**Background**

A specialist maker of slope-care machines sells through dealers to road authorities, railway contractors and orchards. Their crews still cut steep banks on foot with brush cutters. The maker needs a radio-controlled tracked rotary mower that works on the bank while the operator stands clear of it.

**Goals**

- Cut 800 mm wide in grass and light brushwood.
- Set the cutting height from the remote control, from 35 mm or lower to 130 mm or higher.
- Climb, cross and descend banks of 45°, with at least 5° in hand against tipping in every direction. Hold still there without power.
- Travel at 7 km/h or more on level ground.
- Work four hours on one filling or charge.
- Build 300 a year, at a dealer's list price near €28,000 and a build cost of no more than €12,000.

**Constraints**

- It travels on a small trailer: at most 1,500 mm long, 1,400 mm wide and 900 mm high, and 500 kg ready to work.
- Blade tip speed stays within the 96.5 m/s of ANSI B71.4.
- Hidden stones are normal. A strike must not wreck whatever drives the blade.
- The grass is often bone dry. Hot parts must be kept away from cuttings.
- A stop control on the machine and one on the remote must each halt travel and blade, even with one fault in the stop circuit.
- A crane can lift the whole machine from above, and a winch can drag it out backwards with 3 kN.
- Customers fit their own satellite positioning antenna. It has a 5/8 in stud and needs a clear view of the sky from the top of the machine.
- Dealers must be able to change a track and reach the blade with hand tools.

# The design

**What a 45° bank asks**

I take 380 kg as the design mass. On 45° the tracks pull 380 × 9.81 × sin 45° = 2,640 N. A sprocket of 15 teeth at 60 mm pitch has a pitch radius of 143 mm, so each side needs 189 N m, or 210 N m with some rolling resistance.

Batteries alone would be simplest. But four hours at about 6.8 kW is 27 kWh, or some 180 kg of cells at 150 Wh/kg. Set against the 60 kg of engine, generator and petrol that they replace, and with a case and a blade motor added, that breaks the 500 kg limit. So petrol does the work, and the question is how it reaches the tracks. Hydrostatic drive has the torque, but its pressure hoses would flex with the engine each time the cut changes, if the engine sits where I want it. Cables with slack do that easily. I choose a 603 cc V-twin, a belt-driven 3.5 kW generator, a 48 V bus with four lead batteries, and one electric gearmotor per track.

Each motor gives 9.5 N m through 24.2:1 at 94 %, so 216 N m, and 364 N m at its peak. At 3,500 rpm the sprocket turns at 145 rpm and lays down 0.9 m a turn: 7.8 km/h. The spring brake holds 16 × 24.2 = 387 N m without power. At peak torque the key in the 35 mm shaft carries 20.8 kN on 37.5 × 3 mm, 185 MPa. Climbing at 83 rpm takes 3.6 kW at the sprockets, already more than the generator gives before any losses, and the batteries cover the difference.

**800 mm of blade between two tracks**

A deck ahead of the tracks would cut their path too. But an 850 mm deck plus a 1,117 mm track loop is nearly 2 m, and I have 1.5 m. So the deck hangs between the tracks. Its chamber has a radius of 425 mm and the tracks begin at 440 mm. With 180 mm tracks and their bogie bolts the machine is 1,244 mm wide. The price is that the tracks press down uncut grass, so passes must overlap.

One blade beats two: it can sit in line with a vertical crankshaft, with no belt in the cutting drive. An engine on the chassis would need a belt that follows 120 mm of lift, so the engine stands on the deck and rises with it. That makes the moving part about 133 kg. The deck hangs on a parallelogram of 285 mm links. A torsion tube between the rear links keeps both sides level, so one actuator on the right is enough. It lifts about 1.3 kN and is rated at 3 kN; going from a 30 to a 150 mm cut uses 117 mm of its 120 mm stroke. Its foot pin runs in slots, so the deck can ride up 55 mm over a hump without loading the screw.

**Stones**

At 2,300 rpm the 400 mm tip radius would give 96.3 m/s, and only 4 rpm of overshoot would reach the limit. So the engine is governed to 2,200 rpm, which gives 92.2 m/s. A blade straight on the crankshaft would pass every blow into the engine. Mine has its own spindle in two 6208 bearings, driven by the clutch-brake through four rubber-bushed pins. The clutch can pass 110 N m, which the spindle's key carries at about 175 MPa.

The carrier is 8 mm wear plate. Two swinging tips of hardened 42CrMo4 fold back when they hit something. Each pulls about 0.33 kg × 0.323 m × (230 rad/s)² = 5.6 kN. A bush with an 18 mm spigot takes that into the carrier, so the screw only clamps. Eight hanging steel flaps let grass in at the front, and a steel skirt closes the sides and rear.

**Keeping the tracks on**

Under braking the track can pull 387 N m / 0.143 m = 2.7 kN, and round the idler that counts twice. The tension spring therefore pushes with 5.5 kN. The idler slides 6 mm forward for wear and 30 mm back for a stone. Fully forward, the spring gives only about 5.2 kN, too little for the brake. A square bar in a cast-iron guide stops it twisting. The spring is held on a long screw as a closed pack, so nobody handles it loose. Each beam also carries a bogie with two roller axles, rocking 8° each way; at 9° a roller hub would touch the beam. A folded tie joins the two gearboxes against side thrust.

**Made for 300 a year**

Press tools don't pay at this volume and cost. The cage is bent and notched S355 tube, with a lower rail of S235, welded and powder-coated. Brackets, deck and covers are laser-cut and folded; the S235 deck gets its stiffness from folds and square tube. This asks for straight bends and, where a channel is too deep to fold, two halves welded together. The covers' cut edges would cut hands if they stayed square, as the model draws them. They are rounded to 0.5 mm before any coating, which adds some handwork. Sprockets and idler wheels are sand-cast ductile iron, drafted, and machined only at the hub and where holes are drilled. Pins, hubs and axles are turned. The tank is rotationally moulded HDPE, because a blow mould costs far more. The front shield is stainless, since the exhaust blows through its slots. Engine, clutch, gearmotors, actuator, tracks, inverters and radio are bought; the control board is our own.

Petrol sits on the left, the batteries and their heavy leads on the right. Leads to the deck have 150 mm of slack for the lift. A folded dome keeps the silencer's heat off cuttings on the deck, and the exhaust has a spark arrester. Each stop channel puts a button contact in series with a receiver relay. Either channel alone drops the track brakes, cuts the motors and brakes the blade.

The deck is built first, with engine and blade. The cage is lowered over it and the links are pinned. The track units bolt on from the sides, and a draw nut pulls each idler back while the track goes on. The same nut serves a track change. The spindle comes out downward with its hatch.

**Where it stands**

- Cut width: met, 800 mm; cutting light brushwood is to be tested.
- Cut height: met, 30 to 150 mm against 35 to 130 mm. Full float is available only up to a cut of about 99 mm; at 150 mm I estimate 4.5 mm.
- Climbing 45°: to be tested. The pieces add up to about 403 kg dry, so 415 kg with fuel, which needs 206 N m before rolling resistance. Rated torque barely covers that; with the same share for rolling it is about 229 N m, so steep climbs and starts use the peak. The gearmotor needs about 6 % more rated torque or ratio, and the batteries' time at full climb must be worked out. Tread grip and the engine's oil supply at 45° also need proof.
- Holding 45° without power: the brakes meet it, with 387 against 206 N m. Grip is to be tested, across the bank too.
- Descending 45°: not shown. The braking unit's 3.5 kW holds 415 kg to about 1.2 m/s, for 60 s; longer or faster descents must be worked out.
- Tipping: missed nose up. I estimate 61° across and 62° nose down, dry at a 60 mm cut (the raised deck is still to be worked out), but only about 46° nose up with a full tank and raised deck. The controller must therefore stop nose-up travel at 41° by its tilt sensor, to keep the 5° in hand; that limit isn't in the model yet. Steeper banks must be climbed in reverse, and mown across or nose down. To reach 50° the tracks must extend further back; how far has to be worked out from the centre of gravity, and it costs some mass and part of the 136 mm of length still free. The model that follows has neither the longer tracks nor the stronger lifting points asked for below; both hold up its release.
- Speed: 7.8 km/h by calculation against 7 km/h, met.
- Four hours: to be tested. 15.4 litres lasts 4.7 hours at 3.3 litres an hour, about 73 % load.
- Tip speed: to be tested. The governor's 2,200 rpm gives 92.2 m/s and leaves 104 rpm for overshoot. Against 2,300 rpm it costs about 4 % of the engine's and the generator's power.
- Size: met. It is 1,364 mm long with the deck raised, 1,244 mm wide and 806 mm high, within 1,500 × 1,400 × 900 mm.
- Mass: met on the estimate of 415 kg against 500 kg; to be weighed.
- Stone strikes, heat near cuttings and the stop circuit: to be tested.
- Crane: missed as laid out. Two shackles are laid out for 1.9 kN each, but 415 kg asks 2.0 kN. Shackles, lugs and top rails must be worked out again for the final weight and the slant of the slings, with the safety factor of lifting gear, then proof-loaded; stronger parts may add mass.
- Winch: to be tested. The two rear brackets are laid out for 1.5 kN each.
- Antenna: met, with a 17 mm hole in a plate on top of the roll hoop.
- Track and blade service: laid out for hand tools; to be tried.
- Cost: not costed. Cut and folded steel, the moulded tank and bought drives serve it, but the €12,000 build cost and €28,000 list price need a priced parts list.

Other weak spots remain. At full recoil the tension spring carries 7.1 kN, about 1,120 MPa with the curvature correction, which is high even for preset silicon-chromium wire; it must be laid out again for this and for the worn track. The heat shield clears the cage by only about 6 mm when the deck rides up, so its upper edge needs trimming. The control board may resonate near 97 Hz on its four screws, and needs a fifth in the middle.

design.py (build123d, millimetres) builds the pieces and their assembly, and ends with product, the parts list, where each made piece names the folder of its shop programs. Part 1 of 4:

FILE: design.py
"""Radio-controlled tracked slope mower: petrol-electric, 800 mm rotary deck. +x is rearward, the left side is -y."""
import math
from collections import defaultdict
from contextlib import contextmanager
from functools import cache
from typing import NamedTuple

from build123d import *


LEFT, RIGHT = -1, 1
SIDES = {LEFT: "left", RIGHT: "right"}
CUT = Mode.SUBTRACT
CLEAR = {3: 3.4, 4: 4.5, 5: 5.5, 6: 6.6, 8: 9, 10: 11, 12: 13.5, 16: 17.5}  # clearance holes, ISO 273
WELD_NUT = {5: (10, 4, 7), 6: (11, 5, 8), 8: (14, 6.5, 10.5)}  # across flats, height, the sheet's hole, DIN 929
PITCH = {3: 0.5, 4: 0.7, 5: 0.8, 6: 1, 8: 1.25, 10: 1.5, 12: 1.75, 16: 2}


def polar(r, degrees, centre=(0, 0)):
    return (centre[0] + r * math.cos(math.radians(degrees)), centre[1] + r * math.sin(math.radians(degrees)))


def circle_of(count, d, start=0, centre=(0, 0)):
    return [polar(d / 2, start + 360 * k / count, centre) for k in range(count)]


# Cage
TUBE_D, HOOP_D, TUBE_WALL = 38, 22, 2
RAIL_Y, RAIL_Z, RAIL_FRONT, RAIL_KNEE = 376, 345, -188, 368
REAR_X, REAR_Y, FOOT_Y = 600, 302, 240
TOP_Y, TOP_Z, TOP_KNEE, TOP_REAR = 258, 667, -240, 499
FRONT_X, FRONT_HALF = -338, 203
ARCH_Y, ARCH_Z, ARCH_KNEE, ROLL_X = 160, 783, -100, 332
HOOP_X, HOOP_Y, HOOP_KNEE = (-87, 342), 432, 425
CROSS_X = 400
LEG_D, LEG_END, HITCH_Y, HITCH_T = 30, (572, 150), 184, 6
LEG_Y, LEG_WAY = HITCH_Y - (HITCH_T + LEG_D) / 2, Vector(LEG_END[0] - REAR_X, 0, LEG_END[1] - RAIL_Z).normalized()
GUARD_ROD_D, GUARD_ROD_X, GUARD_ROD_Z = 12, 543, 272
GUARD_ROD_END = (594, HITCH_Y + HITCH_T / 2)
SHACKLE_X, SHACKLE_LEAN, LUG_D = {LEFT: -85, RIGHT: 228}, {LEFT: 43, RIGHT: 0}, 26
TAB_Y, TAB_T, TAB_DROP = 262, 6, 20
TAB_Z = TOP_Z - TUBE_D / 2 - TAB_DROP
ROOF_Z, BEACON_Z = ARCH_Z + TUBE_D / 2, ARCH_Z - TUBE_D / 2 - 4
BEACON_SCREWS = circle_of(2, 98)
STOP_AT, TOGGLE_AT, STOP_PLATE_Z = (247, -216), (286, -220), TOP_Z + TUBE_D / 2

# Undercarriage. Along the beam, u runs rearward from the sprocket's axis and v upward.
TRACK_Y, TRACK_W, TRACK_PITCH, TRACK_LINKS = 530, 180, 60, 41
TREAD_H, BAND_T, GUIDE_H = 14, 12, 26
TRACK_T = TREAD_H + BAND_T
SPROCKET_X, SPROCKET_R, TEETH, TOOTH_R, TOOTH_PHASE = 377, 134, 15, 157, 90
CORD = TEETH * TRACK_PITCH / math.tau - SPROCKET_R  # the steel cords lie so deep in the band, on the sprocket's pitch circle
SPROCKET_W, SPROCKET_WEB, SPROCKET_BOSS, SPROCKET_BORE = 24, 12, (-6, 12), 50
SPROCKET_BOLTS = circle_of(4, 72, 80)
IDLER_R, WHEELBASE = 103, 828  # the cords' loop is then 41 pitches long
IDLER_IN, IDLER_W, IDLER_FACE, IDLER_BORE = 34, 36, 30, 25
SPROCKET_Z = TRACK_T + SPROCKET_R
TILT = math.degrees(math.asin((SPROCKET_R - IDLER_R) / WHEELBASE))
BEAM_D, BEAM_WALL, BEAM_U = 55, 3, (-614, -171)
COLLAR_U, COLLAR_D, COLLAR_L, NIPPLE_U = -667, 64, 61, -640
BEAM_BORE = BEAM_D - 2 * BEAM_WALL
GUIDE_FLANGE, GUIDE_SEAT, GUIDE_GRIP, GUIDE_PLAY, PLUG_GRIP, BEARING_GRIP, BUSH_GRIP = 4, 50, 0.08, 0.3, 0.08, 0.02, 0.04
SLIDE_W, SLIDE_END, SLIDE_RANGE, PARK_SCREW_U, HEAD_D = 30, -566, (-6, 30), -708, 66  # the slide goes forward as the track wears, and back for a stone
JACK_Y, JACK_T, JACK_STUD = 48, 20, 140  # the draw stud and its two lugs
JACK_U = (COLLAR_U - GUIDE_FLANGE - SLIDE_RANGE[1] - JACK_T / 2, -625)
SEAT_T, SPRING_D, SPRING_WIRE, SPRING_COILS, SPRING_FREE, SPRING_L = 6, 47.5, 9.5, 29, 465, 360  # 5.5 kN as fitted, over twice the track's pull at the brake's torque
TIE_SCREW_L, TIE_SCREW_IN, TIE_SCREW_PLAY, THIMBLE_BORE, THIMBLE_FLOOR = 320, 18, 10, 20, 8  # the screw that keeps the spring captive
THIMBLE_BORE_L = 2 * SEAT_T + SPRING_L + TIE_SCREW_IN - TIE_SCREW_L + TIE_SCREW_PLAY
SPRING_PIN_U = SLIDE_END + 2 * SEAT_T + SPRING_L + 5
BRACKET_U, BRACKET_L, BRACKET_T, BRACKET_BOLTS = -420, 258, 6, (-110, -50, 50, 110)
LOW_BOLT_V, HIGH_BOLT_V, WEB_T, WEB_Y, HANGER_T = 42, 153, 8, TRACK_Y - 8, 6
BOGIE_U, BOGIE_V, BOGIE_HALF, BOGIE_T, BOGIE_RANGE = -377, -47, 75, 4, (-8, 8)  # at 9 degrees a roller's hub would meet the beam
BOGIE_TOP_V, BOGIE_LIP = -5, (22, 15)  # the plates' upper edge, and how far it is folded in and up
BOGIE_STOP_U, BOGIE_STOP_T, BOSS_D, BOSS_CHEEK_T = 58, 10, 44, 8
ROLLER_X, ROLLER_D, ROLLER_HUB_D, TYRE_IN, TYRE_W = (-110, 186), 100, 42, 39, 32
ROLLER_Z = TRACK_T + ROLLER_D / 2
DRIVE_T, SADDLE_T = 8, 10
DRIVE_Y = TRACK_Y - BEAM_D / 2 - DRIVE_T  # the gearbox's mounting face
RIB_X, RIB_T, SADDLE_Z, SADDLE_BOLTS = (222, 278), 8, (178, 222), [(238, 200), (262, 200)]

# Gearmotor
MOTOR_ANGLE, MOTOR_OFFSET, LAY_OFFSET, GEAR_DEPTH, MOTOR_L = 45, 125, 69, 122, 170
OUT_WHEEL, LAY_PINION, LAY_WHEEL, MOTOR_PINION = 76, 16, 56, 11  # teeth
GEAR_PCD, GEAR_PILOT, GEAR_SHAFT, GEAR_EARS = 130, 90, 35, [(100, 100), (122, 100)]
TIE_T, TIE_BEND, TIE_Z = 6, 10, (106, 186)
APRON_X, APRON_HALF, APRON_Z, APRON_T, APRON_SCREWS = 498, 330, (15, 174), 6, [(y, 160) for y in (-300, -150, 0, 150, 300)]

# Deck lift: a parallelogram
LINK_L, LINK_ANGLE, CUT_HEIGHT, CUT_RANGE = 285, 37, 60, (30, 150)
FRONT_PIVOT, REAR_PIVOT, FRONT_LINK_Y, REAR_LINK_Y = (-205, 421), (375, 396), 355, 240
FRONT_PIN, REAR_PIN = (polar(LINK_L, 180 + LINK_ANGLE, p) for p in (FRONT_PIVOT, REAR_PIVOT))
PIN_D, EYE_D, EYE_BORE, BUSH_D, BUSH_L, LUG_T, LUG_GAP, FORK_GAP = 16, 30, 18, 20, 30, 5, 32, 80
KEEPER_T, KEEPER_ARM, KEEPER_ANGLE, REAR_KEEPER_ANGLE, KEEPER_SCREW = 4, 26, -74, -112, 5
SHAFT_HALF, SHAFT_D, PIVOT_T, ARM_T = 261, 38, 10, 12
LAMP_BOLT, LAMP_AT, LAMP_POST_Z = (-144, 418), (-166, -371, 531), 466
RAM_X, RAM_Y, RAM_PIN, RAM_FOOT_PIN, RAM_GAP, FLOAT = 0, 226, 46, 80, 27, 55  # the deck rides up by FLOAT over a hump

# Deck, engine and blade
BLADE_X, CUT_R, DECK_R, DECK_Z, DECK_T, SKIRT_Z, SKIRT_T = 20, 400, 425, 154, 4, 45, 3
NOSE_HALF, HOOD_FOOT, HOOD_TOP, CHEEK_END = 380, -545, (-658, 236), -171
FLAP_ROD, FLAP_ROD_D, FLAPS, FLAP_PITCH, FLAP_T, FLAP_LEAN, FLAP_SHIM, FLAP_PLAY = (-644, 190), 16, 8, 94.75, 3, 3, 2, 1.25
FLAP_W = FLAP_PITCH - FLAP_SHIM - FLAP_PLAY
SKID_HEEL, SKID_TOE, HANGER_GAPS, HANGER_SCREW = (-490, SKIRT_Z + 2), (-652, 104), (2, 6), (57, 16)
DECK_RAIL_Y, DECK_RAIL, DECK_RAIL_WALL, DECK_RAIL_X = 298, 30, 4, (-420, 100)
DOUBLER_T, SLEEVE_D, SLEEVE_L = 6, 12, 12
DOME_Z, DOME_SCREWS = 236, [(x, s * DECK_RAIL_Y) for x in (-370, -175) for s in SIDES]
STAND_Z, STAND_T, STAND_HALF, STAND_X = 290, 5, 150, (-140, 345)
ENGINE_BOLTS = circle_of(4, 254, 45, (BLADE_X, 0))  # SAE J609 vertical-shaft bolt circle
CRANK_D, CRANK_KEY, CRANK_KEYWAY, CRANK_L, CRANK_SHOULDER = 25.4, 6.35, 2.9, 108, 14  # SAE J609 1 in shaft
PULLEY_W, ENGINE_PULLEY_D, GENERATOR_PULLEY_D, GROOVE_W, GROOVE_DEPTH = 22, 144, 75, 9.7, 11  # SPZ grooves on datum diameters 140 and 71, ISO 4183
ENGINE_GROOVE, GENERATOR_GROOVE = 38, 34
ENGINE_RPM = 2200  # as governed: the tips run at 92 m/s, which leaves room for overshoot within ANSI B71.4's 96.5
PULLEY_Z = STAND_Z - CRANK_SHOULDER - PULLEY_W
GENERATOR_X, GENERATOR_SHAFT, GENERATOR_KEY, GENERATOR_KEYWAY = 258, 19, 6, 2.8  # DIN 6885 key
GENERATOR_BOLTS, BELT_SLACK, BELT_TAKE_UP = [(GENERATOR_X + x, y) for x in (-35, 35) for y in (-84, 84)], 24, 16  # ISO 155
CLUTCH_Z, CLUTCH_PIN_X, CLUTCH_PIN_D, CLUTCH_PLAY = 176, -90, 12, 2
HATCH_D, HATCH_T, HATCH_SCREWS = 206, 6, circle_of(4, 256, 0, (BLADE_X, 0))
SPINDLE_Z, SPINDLE_BEARING, SPINDLE_END_D, SPINDLE_END_PLAY, SPINDLE_SHOULDER, SPINDLE_FLANGE = (103, 153), (40, 80, 18), 35, 0.06, 49, (155, 167)  # two 6208 bearings
SPINDLE_PILOT, SPINDLE_BOLTS, COUPLING_D, SPINDLE_KEY, SPINDLE_RECESS, HUB_FOOT = 104, circle_of(4, 124, 45), 20, (10, 8, 22), (22, 9), 77
CARRIER_Z, CARRIER_T, CARRIER_BOLTS, TIP_PIVOT, TIP_T, TIP_W = 81, 8, circle_of(4, 70, 45), 265, 5, 56
TIP_SPIGOT, TIP_SHANK, TIP_HEAD, TIP_WASHER, TIP_SCREW = (18, 7), (22, TIP_T + 0.6), (40, 8), (30, 6), (12, 45)  # diameter and length
BANK_Z, TAILPIPE_Z = (128, 150), 470
HEAT_X, HEAT_Y, HEAT_SCREWS, HEAT_KNOB, HEAT_FRONT_SCREWS = -290, 202, [(-144, 495), (-200, 335)], (-172, 530), [(-54, 316), (54, 316)]

# Shield, tank, batteries and rear housing
SHIELD_FOOT, SHIELD_ANGLE, SHIELD_TOP, SHIELD_T = (-516, 374), 58, 646, 2
SHIELD_SCREWS, SHIELD_TOP_SCREW, SHIELD_TAB_X = [(-98, 40), (98, 40)], (0, 304.6), -202
SHIELD_SLOTS = [(30, 203), (90, 238), (150, 254)]  # place across, upper end
TANK_X, TANK_L, TANK_IN, TANK_OUT, TANK_Z, TANK_TOP, TANK_R, TANK_WALL = 127, 394, 268, 460, 397, 638, 28, 4
NECK_Y, NECK_D, NECK_SEAT, NECK_TOP, PICKUP_X, PICKUP_HOLE = 353, 56, 664, 690, 97, 14
STRAP_X, STRAP_W, STRAP_T, TRAY_T, TRAY_SCREW_X = 146, 25, 3, 3, 43
TRAY_BOLTS, TRAY_SLOTS, TRAY_BOLT_Z, STRIP_Y, STRIP_T = (-62, 39, 140), (-22, 80), 375, 392, 8
STUD_Y = TANK_OUT + STRAP_T + 3
GUARD_SCREW_Z, GUARD_Z = (463, 584), (432, 617)
GUARD_Y = TANK_OUT + STRAP_T + WELD_NUT[6][1]
BATTERY = (76, 181, 167)  # 12 V 18 Ah
SIDE_PAD_T, END_PAD_T = 2, 4  # as squeezed
BATTERY_HALF = 2.5 * BATTERY[0] + END_PAD_T  # half the room under the cover
BATTERY_LID, BATTERY_PORT, POLES, POLE_H = TANK_Z + BATTERY[2] + 50, (165, 592), (25, 18), 16
HOUSING_Y, FLOOR_Z, FLOOR_T, WALL_X, WALL_T = 247, RAIL_Z + TUBE_D / 2, 3, 396, 3
HOUSING_TOP, HOUSING_FRONT, HOUSING_KNEE, HOUSING_REAR = 637, 364, 482, 568
PANEL_SCREWS, HOOD_SCREW_Y, HOOD_SCREW_X = [(433, 472), (416, 436), (450, 436)], 150, 378
INVERTER_AT, REGULATOR_AT, RECEIVER_AT, BOX_AT = [(-145, 462), (145, 462)], (145, 596), (-145, 596), (0, 510)
INVERTER_HOLES = [(x, y) for x in (-64, 64) for y in (-52, 52)]
MODULE_HOLES, BOX_HOLES = [(-62, 0), (62, 0)], [(x, y) for x in (-45, 45) for y in (-98, 98)]
BOARD, BOARD_T, BOARD_HOLES = (110, 140), 1.6, [(x, y) for x in (-50, 50) for y in (-65, 65)]
LOOM_PLUGS = {35: ((0, -52), 76), 23: ((0, 52), 60)}  # ways: place on the board, length; TE AMPSEAL
LOOM_PLUG_W, LOOM_PLUG_H = 31, 18
CONTACTOR_AT, FUSE_AT, PRECHARGE_AT, ISOLATOR_AT, ISOLATOR_T, FOOT_HOLES = (495, -44), (495, 44), (535, 0), (432, 322), 6, [(0, -34), (0, 34)]
FLOOR_PORTS, FAN_AT, FAN_HOLES = [(442, -192), (442, 192), (448, 0)], [(460, -130), (460, 130)], [(x, y) for x in (-35.75, 35.75) for y in (-35.75, 35.75)]
BRAKING_AT, BRAKING_HOLES = (530, 0), [(0, -160), (0, 160)]
ANTENNA_AT, ANTENNA_STUD = (ROLL_X, 0), 16
PORT_D, PORT_Z, WALL_PORTS, WALL_FACE = 34, 545, (-190, -120, 120, 190), WALL_X + WALL_T


# Features that many pieces share

def xy(z):
    return Plane.XY.offset(z)


def xz(y):
    return Plane.XZ.offset(-y)


def yz(x):
    return Plane.YZ.offset(x)


def rounded(corners, radii, closed):
    """A wire through the corners, each rounded by its radius."""
    stations = []
    for k, (at, r) in enumerate(zip(corners, radii)):
        if not r or not closed and k in (0, len(corners) - 1):
            stations.append([at])
            continue
        back, ahead = (corners[k - 1] - at).normalized(), (corners[(k + 1) % len(corners)] - at).normalized()
        half = math.acos(back.dot(ahead)) / 2
        reach = r / math.tan(half)
        stations.append([at + back * reach, at + (back + ahead).normalized() * (r / math.sin(half) - r), at + ahead * reach])
    edges = []
    for k, here in enumerate(stations):
        if len(here) == 3:
            edges.append(Edge.make_three_point_arc(*here))
        after = stations[(k + 1) % len(stations)][0]
        if (closed or k < len(stations) - 1) and (after - here[-1]).length > 1e-6:
            edges.append(Edge.make_line(here[-1], after))
    return Wire(edges)


def line(points, closed=False):
    """A wire through (u, v) or (u, v, corner radius)."""
    return rounded([Vector(p[0], p[1]) for p in points], [p[2] if len(p) > 2 else 0 for p in points], closed)


def outline(plane, points):
    with BuildSketch(plane) as sketch:
        add(Face(line(points, closed=True)))
    return sketch.sketch


def oblong(u0, u1, v0, v1, r=0):
    return [(u0, v0, r), (u1, v0, r), (u1, v1, r), (u0, v1, r)]


def mirrored(points):
    """Half an outline and its mirror image across u = 0."""
    return [*points, *[(-p[0], *p[1:]) for p in reversed(points)]]


def plate(plane, points, t, mode=Mode.ADD):
    """An outline, t thick, centred on the plane."""
    extrude(outline(plane.offset(-t / 2), points), amount=t, dir=plane.z_dir, mode=mode)


def discs(plane, d, centres, t, mode=Mode.ADD):
    with BuildSketch(plane.offset(-t / 2)) as sketch:
        with Locations(*centres):
            Circle(d / 2)
    extrude(sketch.sketch, amount=t, dir=plane.z_dir, mode=mode)


def holes(plane, d, centres, depth=24):
    discs(plane, d, centres, depth, CUT)


def slots(plane, length, width, centres, angle=0, depth=24):
    with BuildSketch(plane.offset(-depth / 2)) as sketch:
        with Locations(*centres):
            SlotOverall(length, width, rotation=angle)
    extrude(sketch.sketch, amount=depth, dir=plane.z_dir, mode=CUT)


def block(x0, x1, y0, y1, z0, z1, r=0, mode=Mode.ADD):
    plate(xy((z0 + z1) / 2), oblong(x0, x1, y0, y1, r), z1 - z0, mode)


def rod(a, b, d, mode=Mode.ADD):
    way = Vector(b) - Vector(a)
    add(Solid.make_cylinder(d / 2, way.length, Plane(a, z_dir=way)), mode=mode)


def turned(profile, mode=Mode.ADD, at=(0, 0)):
    """A profile of (radius, z), revolved about an upright axis."""
    revolve(outline(Plane((*at, 0), x_dir=(1, 0, 0), z_dir=(0, -1, 0)), profile), Axis((*at, 0), (0, 0, 1)), mode=mode)


def ring(bore, d, z0, z1, edge=0.5):
    """The profile of a ring with all four edges chamfered."""
    a, b = bore / 2, d / 2
    return [(a + edge, z0), (b - edge, z0), (b, z0 + edge), (b, z1 - edge), (b - edge, z1), (a + edge, z1), (a, z1 - edge), (a, z0 + edge)]


def tapped(at, way, d, depth):
    """A blind tapped hole from a face: the thread at its major diameter, and the tap drill's run-on and point."""
    core, deep = d - PITCH[d], depth + 3 * PITCH[d]
    profile = [(0, 0), (d / 2, 0), (d / 2, depth), (core / 2, depth), (core / 2, deep), (0, deep + 0.3 * core)]
    plane = Plane(at, z_dir=way)
    revolve(outline(Plane(at, x_dir=plane.x_dir, z_dir=-plane.y_dir), profile), Axis(at, way), mode=CUT)


def strip(plane, centre_line, t, width):
    """A bent strip: its centre line lies in the plane, and its width is centred on it."""
    with BuildSketch(plane.offset(-width / 2)) as sketch:
        trace(centre_line if isinstance(centre_line, Wire) else line(centre_line), t)
    extrude(sketch.sketch, amount=width, dir=plane.z_dir)


def panel(plane, points):
    """A face of a folded piece, on the sheet's middle: its corners in space, and their radii."""
    return [(plane.from_local_coords((p[0], p[1], 0)), p[2] if len(p) > 2 else 0) for p in points]


def corners(*points):
    return [(Vector(x, y, z), r[0] if r else 0) for x, y, z, *r in points]


def folded(t, radius, *panels):
    """Sheet t thick from its panels. Each further panel's first edge lies on an edge of an earlier one, and becomes a bend of that inner radius."""
    sharp = [[c for c, _ in p] for p in panels]
    flat = [list(p) for p in sharp]
    normals = [sum(((a - p[0]).cross(b - p[0]) for a, b in zip(p, p[1:])), Vector()).normalized() for p in sharp]

    def inward(n, k):
        return normals[n].cross(sharp[n][(k + 1) % len(sharp[n])] - sharp[n][k]).normalized()

    def set_back(n, k, by):
        count = len(flat[n])
        for i, j in ((k, k - 1), ((k + 1) % count, (k + 2) % count)):
            along = sharp[n][j] - sharp[n][i]
            flat[n][i] += along * (by / along.dot(inward(n, k)))

    bends = []
    for child in range(1, len(panels)):
        a, along = sharp[child][0], (sharp[child][1] - sharp[child][0]).normalized()
        parent, k = next((n, k) for n in range(child) for k in range(len(sharp[n])) if all((sharp[n][i] - a).cross(along).length < 1e-3 for i in (k, (k + 1) % len(sharp[n]))))
        angle = math.pi - math.acos(inward(parent, k).dot(inward(child, 0)))
        reach = (radius + t / 2) * math.tan(angle / 2)
        set_back(parent, k, reach)
        set_back(child, 0, reach)
        bends.append((parent, k, child, a, along, angle, reach))
    solids = [Solid.extrude(Face(rounded([c - n * (t / 2) for c in p], [r for _, r in given], True)), n * t) for p, n, given in zip(flat, normals, panels)]
    for parent, k, child, a, along, angle, reach in bends:
        spans = [sorted((flat[n][i] - a).dot(along) for i in (e, (e + 1) % len(flat[n]))) for n, e in ((parent, k), (child, 0))]
        lo, hi = max(s[0] for s in spans), min(s[1] for s in spans)
        back, ahead = inward(parent, k), inward(child, 0)
        inside = (ahead - back * ahead.dot(back)).normalized()
        root = a + back * reach
        section = Face(Wire.make_polygon([root + along * s + inside * h for s, h in ((lo, -t / 2), (hi, -t / 2), (hi, t / 2), (lo, t / 2))]))
        solids.append(Solid.revolve(section, math.degrees(angle), Axis(root + inside * (radius + t / 2), inside.cross(back))))
    add(solids[0].fuse(*solids[1:], tol=1e-4))


class Tube(NamedTuple):
    """A straight or bent tube. Its path runs from node to node; it stops short of the end nodes, and is notched there for the tubes (node, axis, diameter) that it meets."""
    d: float
    wall: float
    path: list
    radius: float = 0
    short: tuple = (0, 0)
    notches: list = []

    def points(self):
        p = [Vector(c) for c in self.path]
        return [p[0] + (p[1] - p[0]).normalized() * self.short[0], *p[1:-1], p[-1] + (p[-2] - p[-1]).normalized() * self.short[1]]


def tube_piece(tube):
    points = tube.points()
    with BuildPart() as piece:
        with BuildSketch(Plane(points[0], z_dir=points[1] - points[0])):
            Circle(tube.d / 2)
            if tube.wall:
                Circle(tube.d / 2 - tube.wall, mode=CUT)
        sweep(path=rounded(points, [tube.radius] * len(points), False))
        for node, axis, d in tube.notches:
            reach = Vector(axis).normalized() * 1.6 * tube.d
            rod(Vector(node) - reach, Vector(node) + reach, d, CUT)
    return piece.part


def other_hand(part):
    with BuildPart() as piece:
        add(part)
        mirror(about=Plane.XZ, mode=Mode.REPLACE)
    return piece.part


def on_beam(u, v=0):
    """x and z of a point of the track unit."""
    return polar(v, 90 + TILT, polar(u, TILT, (SPROCKET_X, SPROCKET_Z)))


def rail_y(x):
    """The lower rail's distance from the middle, behind its knee."""
    return RAIL_Y - (RAIL_Y - REAR_Y) * (x - RAIL_KNEE) / (REAR_X - RAIL_KNEE)


X, Y, Z = Vector(1, 0, 0), Vector(0, 1, 0), Vector(0, 0, 1)
IDLER_AT, BOGIE_AT = on_beam(-WHEELBASE), on_beam(BOGIE_U, BOGIE_V)
KEEPER_HOLE = polar(KEEPER_ARM, KEEPER_ANGLE)


def space(point, y):
    return Vector(point[0], y, point[1])


def keeper_of(pin):
    return (pin[0] + KEEPER_HOLE[0], pin[1] + KEEPER_HOLE[1])


# The cage: welded from bent and notched tube

def top_rail(s):
    foot, node = (REAR_X, s * FOOT_Y, RAIL_Z), (FRONT_X, s * ARCH_Y, TOP_Z)
    return Tube(TUBE_D, TUBE_WALL, [foot, (TOP_REAR, s * TOP_Y, TOP_Z), (TOP_KNEE, s * TOP_Y, TOP_Z), node], 90, (8, 8),
                [(foot, Y, TUBE_D), (node, Y, TUBE_D), (node, (ARCH_KNEE - FRONT_X, 0, ARCH_Z - TOP_Z), TUBE_D + 1)])


def guard_rod():
    """Keeps branches off the motor's tail: down from the lower rail, and across to the hitch plate."""
    run = math.dist((GUARD_ROD_X, rail_y(GUARD_ROD_X)), GUARD_ROD_END)
    skew = (GUARD_ROD_END[0] - GUARD_ROD_X) / (rail_y(GUARD_ROD_X) - GUARD_ROD_END[1])
    return Tube(GUARD_ROD_D, 0, [(0, 0, RAIL_Z - TUBE_D / 2), (0, 0, GUARD_ROD_Z), (run, 0, GUARD_ROD_Z)], 20, (0, skew * GUARD_ROD_D / 2))


LOWER_RAIL = Tube(TUBE_D, 3, [(x, s * y, RAIL_Z) for s in SIDES for x, y in ((RAIL_FRONT, RAIL_Y), (RAIL_KNEE, RAIL_Y), (REAR_X, REAR_Y))[::-s]], 57)
FRONT_TUBE = Tube(TUBE_D, TUBE_WALL, [(0, 0, -FRONT_HALF), (0, 0, FRONT_HALF)])
ARCH = Tube(TUBE_D, TUBE_WALL, [(FRONT_X, 0, TOP_Z), (ARCH_KNEE, 0, ARCH_Z), (ROLL_X, 0, ARCH_Z)], 720, (8, 8),
            [((FRONT_X, 0, TOP_Z), Y, TUBE_D), ((ROLL_X, 0, ARCH_Z), Y, TUBE_D)])
ROLL_HOOP = Tube(TUBE_D, TUBE_WALL, [(0, s * TOP_Y, z) for s in SIDES for z in (TOP_Z, ARCH_Z)[::-s]], 76, (12, 12),
                 [((0, s * TOP_Y, TOP_Z), X, TUBE_D) for s in SIDES])
TANK_HOOP = Tube(HOOP_D, TUBE_WALL, [(0, TOP_Y, TOP_Z), (0, HOOP_Y, TOP_Z), (0, HOOP_Y, HOOP_KNEE), (0, RAIL_Y + 5, RAIL_Z - 3)], 45, (15, 9),
                 [((0, TOP_Y, TOP_Z), X, TUBE_D), ((0, RAIL_Y, RAIL_Z), X, TUBE_D)])
STAY_L, STAY_OFFSET = math.hypot(RAIL_Y - TOP_Y, TOP_Z - RAIL_Z), 4
STAY = Tube(HOOP_D, TUBE_WALL, [(0, 0, 0), (0, 0, STAY_L)], 0, (11, 11), [((0, STAY_OFFSET, z), X, TUBE_D) for z in (0, STAY_L)])
CROSS_TUBE = Tube(TUBE_D, 3, [(0, 0, -rail_y(CROSS_X)), (0, 0, rail_y(CROSS_X))], 0, (8, 8),
                  [((0, 0, s * rail_y(CROSS_X)), (REAR_X - RAIL_KNEE, 0, s * (REAR_Y - RAIL_Y)), TUBE_D) for s in SIDES])
LEG = Tube(LEG_D, TUBE_WALL, [(0, 0, 0), (0, 0, math.dist((REAR_X, RAIL_Z), LEG_END))], 0, (11, 0), [((0, 0, 0), X, TUBE_D)])
RAM_ARM = Tube(TUBE_D, TUBE_WALL, [(0, 0, 0), (0, 0, TOP_Y - RAM_Y + 24)], 0, (8, 0), [((0, 0, 0), X, TUBE_D)])
LINK_TUBE = Tube(HOOP_D, 3, [(0, 0, 0), (0, 0, LINK_L)], 0, (10, 10), [((0, 0, z), X, EYE_D) for z in (0, LINK_L)])


def make_lower_rail():
    return tube_piece(LOWER_RAIL)


def make_left_top_rail():
    return tube_piece(top_rail(LEFT))


def make_right_top_rail():
    return other_hand(make_left_top_rail())


def make_front_tube():
    return tube_piece(FRONT_TUBE)


def make_arch():
    return tube_piece(ARCH)


def make_roll_hoop():
    return tube_piece(ROLL_HOOP)


def make_tank_hoop():
    return tube_piece(TANK_HOOP)


def make_stay():
    return tube_piece(STAY)


def make_cross_tube():
    return tube_piece(CROSS_TUBE)


def make_ram_arm():
    return tube_piece(RAM_ARM)


def make_rear_leg():
    return tube_piece(LEG)


def make_guard_rod():
    return tube_piece(guard_rod())


def channel_half(cheek, gap):
    """One cheek of a narrow channel, on -y, with half the web folded from its first edge."""
    y = -(gap + LUG_T) / 2  # a brake can't close so deep a channel: two halves are welded down the web
    (x0, z0), (x1, z1) = cheek[:2]
    folded(LUG_T, 5, panel(xz(y), cheek), corners((x0, y, z0), (x1, y, z1), (x1, 0, z1), (x0, 0, z0)))


def make_left_eye_half():
    """A towing eye, about the front tube's axis."""
    with BuildPart() as eye:
        channel_half([(-56, -8), (-22, -20), (0, 10), (0, 41, 8), (-78, 44, 19), (-78, 14, 16)], 40)
        holes(xz(0), TUBE_D + 0.2, [(0, 0)], 60)
        holes(xz(0), 18, [(-59, 25)], 60)
    return eye.part


def make_right_eye_half():
    return other_hand(make_left_eye_half())


def make_rear_bracket():
    """The hitch plate, notched for the rear tube."""
    with BuildPart() as bracket:
        plate(xz(0), [(590, 435, 5), (650, 432, 22), (648, 367, 3), (656, 364, 2), (656, 272, 3), (645, 263, 4), (652, 242, 15), (645, 215, 4),
                      (656, 205, 3), (656, 188, 4), (568, 188, 5), (594, 322), (REAR_X, RAIL_Z), (REAR_X, 380, 20)], HITCH_T)
        holes(xz(0), TUBE_D + 0.2, [(REAR_X, RAIL_Z)])
        holes(xz(0), 18, [(626, 405), (624, 242)])
        holes(xz(0), 7, [(627, 379), (625, 217)])
    return bracket.part


def make_left_fork_half():
    """The fork for a front link: it stands on the lower rail, with its outer cheek against the rail's side."""
    with BuildPart() as fork:
        channel_half([(-125, 440), (-106, RAIL_Z + TUBE_D / 2 + 0.7), (-115, 338, 3), (-203, 338, 6), (-232, 440, 19)], FORK_GAP)
        holes(xz(0), PIN_D + 0.2, [FRONT_PIVOT], 100)
        holes(xz(0), KEEPER_SCREW, [keeper_of(FRONT_PIVOT)], 100)
        holes(xz(0), CLEAR[10], [LAMP_BOLT], 100)
    return fork.part


def make_right_fork_half():
    return other_hand(make_left_fork_half())


def make_pivot_plate():
    """Carries the lift shaft; it is notched for the cross tube."""
    x, z = REAR_PIVOT
    with BuildPart() as pivot:
        plate(xz(0), [(x - 24, z + 25, 22), (x + 25, z + 25, 22), (CROSS_X + 2, RAIL_Z + 8), (CROSS_X, RAIL_Z), (CROSS_X - 8, RAIL_Z - 12), (x - 24, RAIL_Z + 2, 10)], PIVOT_T)
        holes(xz(0), TUBE_D + 0.2, [(CROSS_X, RAIL_Z)])
        holes(xz(0), PIN_D + 0.2, [REAR_PIVOT])
        holes(xz(0), KEEPER_SCREW, [polar(KEEPER_ARM, REAR_KEEPER_ANGLE, REAR_PIVOT)])
    return pivot.part


def make_hanger():
    top = RAIL_Z - TUBE_D / 2
    front, rear = (on_beam(BRACKET_U + s * BRACKET_L / 2, HIGH_BOLT_V - 14) for s in SIDES)
    with BuildPart() as hanger:
        plate(xz(0), [(front[0], top), (*front, 4), (*rear, 4), (rear[0] + 22, top)], HANGER_T)
        holes(xz(0), CLEAR[10], [on_beam(BRACKET_U + u, HIGH_BOLT_V) for u in BRACKET_BOLTS])
    return hanger.part


def make_track_rib():
    end = DRIVE_Y - SADDLE_T
    with BuildPart() as rib:
        plate(yz(0), [(RAIL_Y - 15, RAIL_Z - 5), (RAIL_Y - 15, 205, 30), (430, SADDLE_Z[0], 40), (end, SADDLE_Z[0]), (end, SADDLE_Z[1]), (RAIL_Y + 15, 238, 30), (RAIL_Y + 15, RAIL_Z - 5)], RIB_T)
        holes(yz(0), TUBE_D + 0.2, [(RAIL_Y, RAIL_Z)])
    return rib.part


def make_saddle():
    with BuildPart() as saddle:
        plate(xz(0), oblong(RIB_X[0] - 8, RIB_X[1] + 8, *SADDLE_Z, 4), SADDLE_T)
        holes(xz(0), 10, SADDLE_BOLTS)
    return saddle.part


def make_tab():
    """A tapped tab for a cover's screw, about that screw."""
    with BuildPart() as tab:
        plate(xy(0), [(-14, TAB_DROP), (-14, -12, 8), (14, -12, 8), (14, TAB_DROP)], TAB_T)
        holes(xy(0), 6, [(0, 0)])
    return tab.part


def make_tray_strip():
    foot = RAIL_Z + math.sqrt((TUBE_D / 2) ** 2 - (STRIP_Y - STRIP_T - RAIL_Y) ** 2)
    with BuildPart() as piece:
        plate(xz(STRIP_Y - STRIP_T / 2), oblong(TRAY_BOLTS[0] - 56, TRAY_BOLTS[-1] + 18, foot, TRAY_BOLT_Z + 14, 2), STRIP_T)
        holes(xz(STRIP_Y), 8, [(x, TRAY_BOLT_Z) for x in TRAY_BOLTS])
    return piece.part


def make_shackle_lug():
    with BuildPart() as lug:
        turned(ring(11, LUG_D, -12.5, 12.5))
    return lug.part


def make_antenna_plate():
    """The seat for the satellite antenna, on top of the roll hoop."""
    z, rear = ROOF_Z + 2, ROLL_X + 80
    wing = [(ROLL_X + TUBE_D / 2, z), (rear, z), (rear, z - 10), (ROLL_X + 31, z - 42, 3), (ROLL_X + TUBE_D / 2, z - 42)]
    with BuildPart() as seat:
        folded(4, 4, panel(xy(z), oblong(ROLL_X - 10, rear, -70, 70)), *[panel(xz(s * 70), wing) for s in SIDES])
        holes(xy(z), 17, [(ROLL_X + 48, 0)])  # 5/8 in antenna stud
    return seat.part


def make_beacon_plate():
    with BuildPart() as disc:
        discs(xy(2), 112, [(0, 0)], 4)
        holes(xy(0), CLEAR[5], BEACON_SCREWS)
    return disc.part


def make_stop_plate():
    with BuildPart() as piece:
        plate(xy(STOP_PLATE_Z + 1.5), oblong(204, 308, -TOP_Y - 6, -190, 8), 3)
        holes(xy(STOP_PLATE_Z), 22.3, [STOP_AT])  # IEC 60947-5-1 panel hole
        holes(xy(STOP_PLATE_Z), 12.2, [TOGGLE_AT])
    return piece.part


def make_isolator_plate():
    """Lies on the cross tube and the lower rail, where a hand reaches the battery isolator from the right side."""
    with BuildPart() as piece:
        plate(xy(ISOLATOR_T / 2), oblong(-48, 48, -34, 46, 8), ISOLATOR_T)
        holes(xy(0), 5, [(y, x) for x, y in FOOT_HOLES])
    return piece.part


def ear(height, half):
    """An ear of plate that stands on z = 0, for a pin along y at that height."""
    plate(xz(0), [(-half, 0), (half, 0), (half, height + 18, 17), (-half, height + 18, 17)], LUG_T)


def make_ram_lug():
    """The deck hangs from the upper end of the slot, and is free to ride up."""
    pin, slot = RAM_FOOT_PIN - DOUBLER_T, 12.4
    with BuildPart() as lug:
        ear(pin, 20)
        slots(xz(0), FLOAT + slot, slot, [(0, pin - FLOAT / 2)], 90)
    return lug.part


def make_ram_ear():
    """Hangs under the ram arm, and is notched for it."""
    with BuildPart() as lug:
        ear(RAM_PIN + 5, 20)
        holes(xz(0), 12.4, [(0, RAM_PIN + 5)])
        holes(xz(0), TUBE_D + 0.2, [(0, 5 - TUBE_D / 2)])
    return lug.part


def make_housing_floor():
    z = FLOOR_Z + FLOOR_T / 2
    foot, top = (HOOD_SLOPE.from_local_coords((0, v, -2.5)) for v in (-20, 34))
    foot = foot + (top - foot) * ((z - foot.Z) / (top.Z - foot.Z))
    with BuildPart() as floor:
        folded(FLOOR_T, 3, panel(xy(z), oblong(WALL_X - 4, foot.X, -HOUSING_Y + 3, HOUSING_Y - 3)),
               corners((foot.X, -200, z), (foot.X, 200, z), (top.X, 200, top.Z, 5), (top.X, -200, top.Z, 5)))
        holes(HOOD_SLOPE, WELD_NUT[6][2], HOOD_SCREWS, 12)
        holes(xy(z), PORT_D, FLOOR_PORTS)
        holes(xy(z), WELD_NUT[5][2], [*FLOOR_SCREWS, *spread(BRAKING_AT, BRAKING_HOLES)])
        for at in FAN_AT:
            holes(xy(z), 4, spread(at, FAN_HOLES))
            for u, length in ((0, 76), (11, 72), (22, 58), (33, 30)):
                slots(xy(z), length, 7.5, spread(at, [(0, v) for v in {u, -u}]))
    return floor.part


HOOD_SLOPE = Plane((HOUSING_REAR - 1, 0, FLOOR_Z + 4), x_dir=Y, z_dir=(HOUSING_TOP - FLOOR_Z - 5, 0, HOUSING_REAR - HOUSING_KNEE))
HOOD_SCREWS = [(s * HOOD_SCREW_Y, 22) for s in SIDES]


def spread(at, pattern):
    return [(at[0] + u, at[1] + v) for u, v in pattern]


FLOOR_UNITS = {"Contactor": CONTACTOR_AT, "Fuse holder": FUSE_AT, "Precharge resistor": PRECHARGE_AT}
FLOOR_SCREWS = [p for at in FLOOR_UNITS.values() for p in spread(at, FOOT_HOLES)]
WALL_UNITS = [*(("Inverter", at, INVERTER_HOLES) for at in INVERTER_AT), ("Charge regulator", REGULATOR_AT, MODULE_HOLES), ("Receiver", RECEIVER_AT, MODULE_HOLES), ("Control box", BOX_AT, BOX_HOLES)]
WALL_SCREWS = [p for _, at, pattern in WALL_UNITS for p in spread(at, pattern)]


def make_bulkhead():
    """The housing's front wall, which carries the electrics, the hood and the side panels, and the antenna on a tongue in the open."""
    x, y, foot, top = WALL_X + WALL_T / 2, HOUSING_Y - WALL_T / 2, FLOOR_Z + FLOOR_T, HOUSING_TOP - 2 - WALL_T / 2
    wing = [(x, 418), (x, 490), (466, 490, 6), (466, 418, 6)]
    flange = [(HOUSING_FRONT + 2, 225, 5), (HOUSING_FRONT + 2, 30, 5), (ANTENNA_AT[0] - 24, 30, 20)]
    with BuildPart() as wall:
        folded(WALL_T, 3, panel(yz(x), oblong(-y, y, foot, top)), *[panel(xz(s * y), wing) for s in SIDES],
               panel(xy(top), [(x, -225), (x, 225), *flange, *[(u, -v, r) for u, v, r in reversed(flange)]]))
        holes(xy(top), ANTENNA_STUD + 0.5, [ANTENNA_AT], 6)
        holes(xz(0), WELD_NUT[5][2], PANEL_SCREWS, 2 * HOUSING_Y + 10)
        holes(xy(top), WELD_NUT[6][2], [(HOOD_SCREW_X, s * HOOD_SCREW_Y) for s in SIDES], 6)
        holes(yz(x), WELD_NUT[5][2], WALL_SCREWS, 6)
        holes(yz(x), PORT_D, [(y, PORT_Z) for y in WALL_PORTS], 6)
    return wall.part


# The track units. The beam's pieces lie about the sprocket's axis, with u as x and v as z.

BEAM = Tube(BEAM_D, BEAM_WALL, [(u, 0, 0) for u in BEAM_U])


def make_track_beam():
    with BuildPart() as beam:
        add(tube_piece(BEAM))
        holes(xz(0), 10, [(SPRING_PIN_U, 0)], 2 * BEAM_D)
    return beam.part


def make_beam_collar():
    r, bore, socket = COLLAR_D / 2, BEAM_BORE / 2, BEAM_U[0] - COLLAR_U
    with BuildPart() as collar:
        turned([(bore + 1, 0), (r - 1, 0), (r, 1), (r, COLLAR_L - 2), (r - 2, COLLAR_L), (BEAM_D / 2 + 0.2, COLLAR_L), (BEAM_D / 2 + 0.2, socket), (bore, socket), (bore, 1)])
        rod((0, 0, NIPPLE_U - COLLAR_U), (40, 0, NIPPLE_U - COLLAR_U), 8, CUT)
    return collar.part


def make_slide_guide():
    """Pressed into the collar, which so takes the idler's twist; its tail is free in the beam. The nipple greases the slide through the cross hole."""
    seat, tail = (BEAM_BORE + GUIDE_GRIP) / 2, BEAM_BORE / 2 - 0.4
    with BuildPart() as guide:
        turned([(0, -GUIDE_FLANGE), (30.5, -GUIDE_FLANGE), (31, 0.5 - GUIDE_FLANGE), (31, 0), (seat, 0), (seat, GUIDE_SEAT), (tail, GUIDE_SEAT + 2), (tail, 85), (tail - 1, 86), (0, 86)])
        block(*(s * (SLIDE_W + GUIDE_PLAY) / 2 for s in (-1, 1, -1, 1)), -5, 90, 1, CUT)
        rod((0, 0, NIPPLE_U - COLLAR_U), (40, 0, NIPPLE_U - COLLAR_U), 6, CUT)
    return guide.part


SLIDE_START = 29  # from the idler's axis to the sawn end


def make_slide():
    """Square bar along z from the idler's axis. The spring's tie screw goes into its end."""
    half = SLIDE_W / 2
    with BuildPart() as slide:
        block(-half, half, -half, half, SLIDE_START, SLIDE_END + WHEELBASE, 2)
        holes(yz(0), HEAD_D, [(0, 0)], 40)
        holes(yz(0), 8, [(0, PARK_SCREW_U + WHEELBASE)], 40)
        tapped((0, 0, SLIDE_END + WHEELBASE), -Z, 12, TIE_SCREW_IN + 4)
    return slide.part


def make_slide_lug():
    """Ends the recoil against the guide's flange, and holds the draw stud. The stud's nut, behind the collar lug, is the forward stop; run up, it draws the idler back to change the track."""
    with BuildPart() as lug:
        plate(xy(0), oblong(-JACK_Y - 14, -SLIDE_W / 2, -SLIDE_W / 2, SLIDE_W / 2, 2), JACK_T)
        holes(xy(0), 12, [(-JACK_Y, 0)])
    return lug.part


def make_collar_lug():
    with BuildPart() as lug:
        plate(xy(0), [(-24, -18), (-24, 18), (-JACK_Y - 16, 16, 12), (-JACK_Y - 16, -16, 12)], JACK_T)
        holes(xy(0), COLLAR_D + 0.2, [(0, 0)])
        holes(xy(0), CLEAR[12], [(-JACK_Y, 0)])
    return lug.part


HEAD_SEAT, HEAD_SHOULDER = 52 - BEARING_GRIP, 19


def make_idler_head():
    seat = HEAD_SEAT / 2
    with BuildPart() as head:  # N7 seats for two 6205 bearings
        half = [(23, HEAD_SHOULDER), (seat, HEAD_SHOULDER), (seat, IDLER_IN - 1.8), (seat + 0.8, IDLER_IN - 1), (HEAD_D / 2 - 1, IDLER_IN - 1), (HEAD_D / 2, IDLER_IN - 2)]
        turned([*half, *[(r, -z) for r, z in reversed(half)]])
    return head.part


def axle(steps, thread, depth):
    """An axle of (diameter, half length) steps from its ends inward, tapped at both ends."""
    (d, half), end = steps[0], []
    for (outer, _), (inner, at) in zip(steps, steps[1:]):
        end += [(outer / 2, at + (0.5 if inner - outer < 0.2 else 0)), (inner / 2, at)]
    end = [(0, half), (d / 2 - 1, half), (d / 2, half - 1), *end]
    with BuildPart() as piece:
        turned([*end, *[(r, -z) for r, z in reversed(end)]])
        for s in SIDES:
            tapped((0, 0, s * half), Z * -s, thread, depth)
    return piece.part


def make_idler_axle():
    return axle([(IDLER_BORE - 0.05, IDLER_IN + IDLER_FACE - 1), (IDLER_BORE + 0.01, IDLER_IN - 0.5), (31, HEAD_SHOULDER)], 12, 26)


def make_roller_axle():
    return axle([(17.01, BOGIE_HALF), (21, BOGIE_HALF - 13)], 10, 18)


def make_bogie_pin():
    return axle([(BOGIE_PIN_D, BOGIE_HALF)], 16, 28)


def make_flap_rod():
    return axle([(FLAP_ROD_D, NOSE_HALF)], 8, 18)


def seat_outside(length):
    """A flange for the spring's end, and a spigot inside its coils."""
    r, spigot = BEAM_BORE / 2 - 0.5, SPRING_D / 2 - SPRING_WIRE - 0.5
    return [(r - 0.5, 0), (r, 0.5), (r, SEAT_T), (spigot, SEAT_T), (spigot, length - 1), (spigot - 1, length)]


def make_spring_seat():
    with BuildPart() as seat:
        turned([(6, 0), *seat_outside(SEAT_T + 8), (6, SEAT_T + 8)])
    return seat.part


def make_spring_thimble():
    """The spring's rear seat. The tie screw's head runs in its bore, so that the spring goes in and comes out as a closed pack."""
    length, bore, hole = THIMBLE_BORE_L + THIMBLE_FLOOR, THIMBLE_BORE / 2, CLEAR[12] / 2
    with BuildPart() as thimble:
        turned([(bore + 0.5, 0), *seat_outside(length), (hole, length), (hole, THIMBLE_BORE_L), (bore, THIMBLE_BORE_L), (bore, 0.5)])
    return thimble.part


def make_tension_spring():
    """The coil's envelope at its fitted length."""
    with BuildPart() as spring:
        turned(oblong(SPRING_D / 2 - SPRING_WIRE, SPRING_D / 2, 0, SPRING_L))
    return spring.part


IDLER_POCKETS, IDLER_PARTING, IDLER_RECESS, DRAFT, CAST_STOCK = (72, 12, -48, 192, 132), 23, 72, 3, 2
IDLER_HOLE, IDLER_HOLE_D = polar(62, IDLER_POCKETS[0]), 12

def idler_casting():
    """One of an idler's two wheels, its inner hub face on z = 0. The hub's faces and bore are machined."""
    w, low, high = IDLER_W, -CAST_STOCK, IDLER_FACE + CAST_STOCK
    pocket = drafted([(51, -10, 4), (73, -15, 4), (73, 15, 4), (51, 10, 4)], 6, 15)
    pocket = pocket.fillet(2, pocket.faces().sort_by(Axis.Z)[0].edges())
    with BuildPart() as wheel:
        turned([(0, low), (15.7, low), (16, 3, 2), (24, 3, 2), (25.5, 20, 4), (92, 20, 4), (93.5, 3, 2), (IDLER_R - 0.6, 3, 2), (IDLER_R, IDLER_PARTING), (IDLER_R - 0.6, w, 3), (91, w, 1), (90, w - 3, 1),
                (81, w - 3, 1), (80, w - 5, 1), (43.5, w - 5, 1), (42.5, w - 1, 1), (38.5, w - 1, 1), (38, high, 1), (0, high)])
        add([Rot(Z=angle) * Pos(Z=w - 4) * pocket for angle in IDLER_POCKETS], mode=CUT)
    return wheel.part


def make_idler_wheel():
    with BuildPart() as wheel:
        add(idler_casting())
        a = IDLER_BORE / 2
        turned([(0, -CAST_STOCK), (20, -CAST_STOCK), (20, 0), (a + 0.8, 0), (a, 0.8), (a, IDLER_FACE - 0.8), (a + 0.8, IDLER_FACE), (IDLER_RECESS / 2, IDLER_FACE, 0.4), (IDLER_RECESS / 2, IDLER_W), (0, IDLER_W)], CUT)
        holes(xy(IDLER_PARTING), IDLER_HOLE_D, [IDLER_HOLE])
    return wheel.part


def make_idler_cap():
    with BuildPart() as cap:
        discs(xy(2.5), 70, [(0, 0)], 5)
        holes(xy(0), CLEAR[12], [(0, 0)])
    return cap.part


def drafted(points, half, angle):
    """An outline on the parting plane z = 0, drawn out to both sides with draft."""
    with BuildPart() as body:
        extrude(outline(Plane.XY, points), amount=half, dir=Z)
        draft([f for f in body.faces() if abs(f.normal_at().Z) < 0.5], Plane.XY, angle)
        mirror(about=Plane.XY)
    return body.part


def sprocket_casting(stock=0):
    """The sprocket about its middle plane, which is the parting. The boss's faces and bore are machined."""
    half, web, root = SPROCKET_W / 2, SPROCKET_WEB / 2, SPROCKET_R
    inner, outer, hole = SPROCKET_BOSS[0] - stock, SPROCKET_BOSS[1] + stock, SPROCKET_BORE / 2 - 2.5
    tooth = drafted([(124, -14.5), (147, -13, 6), (TOOTH_R, -6, 4), (TOOTH_R, 6, 4), (147, 13, 6), (124, 14.5)], half, DRAFT)
    window = drafted([(58, -16, 7), (92, -30, 8), (98, 0, 60), (92, 30, 8), (58, 16, 7)], web + 1, -DRAFT)
    with BuildPart() as wheel:
        turned([(hole + 0.5, inner), *([(52, inner), (53, -web)] if stock else []), (108, -web, 3), (113, -half), (root - 0.6, -half), (root, 0), (root - 0.6, half), (113, half), (108, web, 3),
                (51, web, 2), (49 - stock / 3, outer), (hole + 0.5, outer), (hole, 0)])
        add([Rot(Z=TOOTH_PHASE + 360 * k / TEETH) * tooth for k in range(TEETH)])
        add([Rot(Z=54 + 60 * k) * window for k in range(6)], mode=CUT)
    return wheel.part


def make_sprocket():
    (lo, hi), a = SPROCKET_BOSS, SPROCKET_BORE / 2
    with BuildPart() as wheel:
        add(sprocket_casting())
        turned([(0, lo), (a + 0.8, lo), (a, lo + 0.8), (a, hi - 0.8), (a + 0.8, hi), (0, hi)], CUT)
        holes(xy(0), CLEAR[10], SPROCKET_BOLTS, 40)
    return wheel.part


HUB_Z = (-40, -18, SPROCKET_BOSS[0], 2)  # boss, flange, the sprocket's seat, spigot


def make_sprocket_hub():
    boss, flange, seat, end = HUB_Z
    a, spigot = GEAR_SHAFT / 2, SPROCKET_BORE / 2 - 0.03
    with BuildPart() as hub:
        turned([(a + 1, boss), (27, boss), (28, boss + 1), (28, flange), (48, flange), (49, flange + 1), (49, seat - 0.5), (48.5, seat), (spigot, seat), (spigot, end - 1), (spigot - 1, end),
                (a + 0.5, end), (a, end - 0.5), (a, boss + 1)])
        block(0, a + 3.3, -5, 5, boss, end, mode=CUT)  # keyway, DIN 6885 10 x 8
        holes(xy((flange + seat) / 2), 10, SPROCKET_BOLTS, seat - flange)
    return hub.part


def end_washer(d, t, screw):
    with BuildPart() as washer:
        discs(xy(t / 2), d, [(0, 0)], t)
        holes(xy(0), CLEAR[screw], [(0, 0)])
    return washer.part


def make_hub_washer():
    return end_washer(48, 4, 10)


def make_beam_web():
    foot = math.sqrt((BEAM_D / 2) ** 2 - (TRACK_Y - WEB_Y - WEB_T / 2) ** 2)
    with BuildPart() as web:
        plate(xz(0), oblong(-BRACKET_L / 2 - 3, BRACKET_L / 2 + 3, foot, LOW_BOLT_V + 12, 2), WEB_T)
        holes(xz(0), CLEAR[10], [(u, LOW_BOLT_V) for u in BRACKET_BOLTS])
    return web.part


def make_track_bracket():
    """The Z that joins a beam to the cage; y is measured from the machine's middle."""
    outer, inner = WEB_Y + (WEB_T + BRACKET_T) / 2, RAIL_Y - (HANGER_T + BRACKET_T) / 2
    with BuildPart() as bracket:
        strip(yz(0), [(outer, LOW_BOLT_V - 12), (outer, LOW_BOLT_V + 20, 11), (inner, 131, 11), (inner, 170)], BRACKET_T, BRACKET_L)
        holes(xz(outer), CLEAR[10], [(u, LOW_BOLT_V) for u in BRACKET_BOLTS], 10)
        holes(xz(inner), CLEAR[10], [(u, HIGH_BOLT_V) for u in BRACKET_BOLTS], 10)
    return bracket.part


GEAR_BOLTS = [polar(GEAR_PCD / 2, MOTOR_ANGLE + turn) for turn in (45, 90, 180, 225)]


def make_drive_plate():
    """Carries the gearmotor at the beam's rear end; about the sprocket's axis, upright."""
    with BuildPart() as piece:
        plate(xz(0), [(-256, -28, 6), (-100, -32, 20), (-50, -83, 40), (18, -83, 12), (18, 83, 12), (-40, 83, 40), (-75, 60, 20), (-160, 60, 20), (-256, 12, 6)], DRIVE_T)
        holes(xz(0), CLEAR[10], [polar(SPRING_PIN_U, TILT)])  # a punch drives the spring pin out through this
        holes(xz(0), GEAR_PILOT + 0.4, [(0, 0)])
        holes(xz(0), CLEAR[10], [*GEAR_BOLTS, *[(x - SPROCKET_X, z - SPROCKET_Z) for x, z in SADDLE_BOLTS]])
    return piece.part


BOSS_HALF, BOSS_BORE, BOSS_SEAT, BOGIE_PIN_D = BOGIE_HALF - 3.3, 28, 30, 24.92


def make_bogie_boss():
    with BuildPart() as boss:
        turned(ring(BOSS_SEAT, BOSS_D, -BOSS_HALF, BOSS_HALF, 0.8))
        holes(yz(0), BEAM_D, [(-BOGIE_V, 0)], 60)
    return boss.part


def make_boss_cheek():
    """One on each side of the bogie boss, in y and v: it is welded along the boss and half round the beam, and takes the track's side thrust."""
    with BuildPart() as cheek:
        plate(xy(0), mirrored([(56, BOGIE_V - 9, 5), (56, BOGIE_V + 7, 8), (35, -3, 2)]), BOSS_CHEEK_T)
        holes(xy(0), BEAM_D + 0.2, [(0, 0)])
    return cheek.part


def make_bogie_stop():
    """A yoke under the beam, in y and v. At the end of the bogie's swing, the folded edges of both its plates come down on the yoke's sloping shoulders."""
    swing, slant = math.radians(BOGIE_RANGE[1]), math.atan2(*BOGIE_LIP[::-1])

    def shoulder(y):
        lip = BOGIE_TOP_V + (BOGIE_HALF + BOGIE_T / 2 - y) * math.tan(slant) - BOGIE_T / 2 / math.cos(slant)
        return (y, BOGIE_V + (lip - BOGIE_V) / math.cos(swing) - (BOGIE_STOP_U + BOGIE_STOP_T / 2) * math.tan(swing))

    with BuildPart() as yoke:
        plate(xy(0), mirrored([(20, -40, 10), (36, -31, 10), (71, -24, 3), shoulder(71), shoulder(63)]), BOGIE_STOP_T)
        holes(xy(0), BEAM_D + 0.2, [(0, 0)])
    return yoke.part


def make_left_bogie_plate():
    """The outer plate of the left bogie and the inner one of the right; its inner face is y = 0."""
    y = -BOGIE_T / 2
    front, rear = on_beam(BOGIE_U - 140, BOGIE_TOP_V), on_beam(BOGIE_U + 198, BOGIE_TOP_V)
    lean = space(polar(BOGIE_LIP[1], 90 + TILT), BOGIE_LIP[0])
    a, b = Vector(front[0], y, front[1]), Vector(rear[0], y, rear[1])
    along = (b - a).normalized()
    with BuildPart() as piece:
        folded(BOGIE_T, 6, panel(xz(y), [front, rear, (201, 108, 40), (224, 62, 26), (194, 38, 24), (80, 57, 500), (-10, 57, 500), (-142, 37, 28)]),
               corners(a, b, (*(b + lean - along * 5), 6), (*(a + lean + along * 5), 6)))
        holes(xz(y), CLEAR[16], [BOGIE_AT], 8)
        slots(xz(y), 30, 3, [on_beam(BOGIE_U, BOGIE_V + 27)], TILT, 8)
        holes(xz(y), CLEAR[10], [(x, ROLLER_Z) for x in ROLLER_X], 8)
    return piece.part


def make_right_bogie_plate():
    return other_hand(make_left_bogie_plate())


def make_roller_hub():  # N7 seats for two 6003 bearings
    end, seat = BOGIE_HALF - 3, (35 - BEARING_GRIP) / 2
    half = [(15, end - 10), (seat, end - 10), (seat, end - 0.6), (seat + 0.6, end), (ROLLER_HUB_D / 2 - 1, end), (ROLLER_HUB_D / 2, end - 1)]
    with BuildPart() as hub:
        turned([*half, *[(r, -z) for r, z in reversed(half)]])
    return hub.part


def make_roller_tyre():
    a, b, half = ROLLER_HUB_D / 2 + 0.05, ROLLER_D / 2, TYRE_W / 2
    with BuildPart() as tyre:
        turned([(a, -half), (b - 0.3, -half, 4), (b, 0), (b - 0.3, half, 4), (a, half)])
    return tyre.part


def make_roller_spacer():
    with BuildPart() as spacer:
        turned(ring(17.2, 22, 0, 3, 0.3))
    return spacer.part


def track_path(offset):
    """The loop that lies so far outside the two wheels, in x and z: over the sprocket, forward along the top, round the idler, back along the ground."""
    big, small = SPROCKET_R + offset, IDLER_R + offset
    rear, top = (SPROCKET_X, SPROCKET_Z), 90 + 2 * TILT
    points = [polar(big, -90, rear), polar(big, 0, rear), polar(big, top, rear), polar(small, top, IDLER_AT), polar(small, 180, IDLER_AT), polar(small, 270, IDLER_AT)]
    a, b, c, d, e, f = (Vector(x, 0, z) for x, z in points)
    return [Edge.make_three_point_arc(a, b, c), Edge.make_line(c, d), Edge.make_three_point_arc(d, e, f), Edge.make_line(f, a)]


def make_track():
    """Rubber track: a band with a window for each tooth, two rows of guide lugs and a staggered tread."""
    cord = track_path(CORD)
    loop = sum(e.length for e in cord)
    first = math.radians(90 + TOOTH_PHASE - 3 * 360 / TEETH) * (SPROCKET_R + CORD)
    links = range(-10, TRACK_LINKS - 10)

    def station(link):
        run = (first + link * TRACK_PITCH) % loop
        for edge in cord:
            if run <= edge.length:
                way = edge.tangent_at(run / edge.length)
                return Plane(edge.position_at(run / edge.length), x_dir=way, z_dir=Y.cross(way)).location
            run -= edge.length

    def lug(base, top, z0, z1):
        low, high = ([(u, v, z) for u, v, _ in oblong(*size)] for size, z in ((base, z0), (top, z1)))
        return Solid(Shell([Face(Wire.make_polygon(f)) for f in (low, high, *((low[k - 1], low[k], high[k], high[k - 1]) for k in range(4)))])).fix()

    foot, crown, half = BAND_T - CORD - 2, TRACK_T - CORD, TRACK_W / 2
    guides = [lug((-14, 14, *sorted((s * 14, s * 33))), (-8, 8, *sorted((s * 15, s * 30))), 1 - CORD, -CORD - GUIDE_H) for s in SIDES]
    treads = [[lug((-15, 15, *sorted((s * a, s * b))), (-6, 6, *sorted((s * (a + 3), s * (b - 3)))), foot, crown) for a, b in ((-20, 38), (48, half - 1), (-72, -32))] for s in SIDES]
    shoulders = [lug((-13, 13, *sorted((s * 62, s * (half - 1)))), (-5, 5, *sorted((s * 65, s * (half - 4)))), foot, crown - 3) for s in SIDES]
    window = lug((-17.5, 17.5, -13.5, 13.5), (-15, 15, -13.5, 13.5), -CORD - 3, BAND_T - CORD + 1)
    with BuildPart() as track:
        extrude(Face(Wire(track_path(BAND_T)), [Wire(track_path(0))]), amount=half, both=True)
        add([station(k) * window for k in links], mode=CUT)
        add([*(station(k + 0.5) * piece for k in links for piece in guides + treads[k % 2]), *(station(k) * shoulders[k % 2] for k in links)])
    return track.part


def ear_holes():
    return [polar(v, MOTOR_ANGLE - 90, polar(u, MOTOR_ANGLE, (SPROCKET_X, SPROCKET_Z))) for u, v in GEAR_EARS]


def make_drive_tie():
    """Joins the two gearboxes against the side thrust on a slope, and carries the rear apron."""
    y, x, (low, high) = DRIVE_Y - GEAR_DEPTH - TIE_T / 2, APRON_X - TIE_T / 2, TIE_Z
    with BuildPart() as tie:
        folded(TIE_T, TIE_BEND, panel(yz(x), oblong(-y, y, low, high)), *[panel(xz(s * y), [(x, low), (x, high), (APRON_X + 24, high), (APRON_X + 32, 192, 4), (APRON_X + 54, 192, 10), (APRON_X + 34, low, 8)]) for s in SIDES])
        holes(xz(0), CLEAR[10], ear_holes(), 2 * y + 10)
        holes(yz(x), CLEAR[6], APRON_SCREWS, 8)
    return tie.part
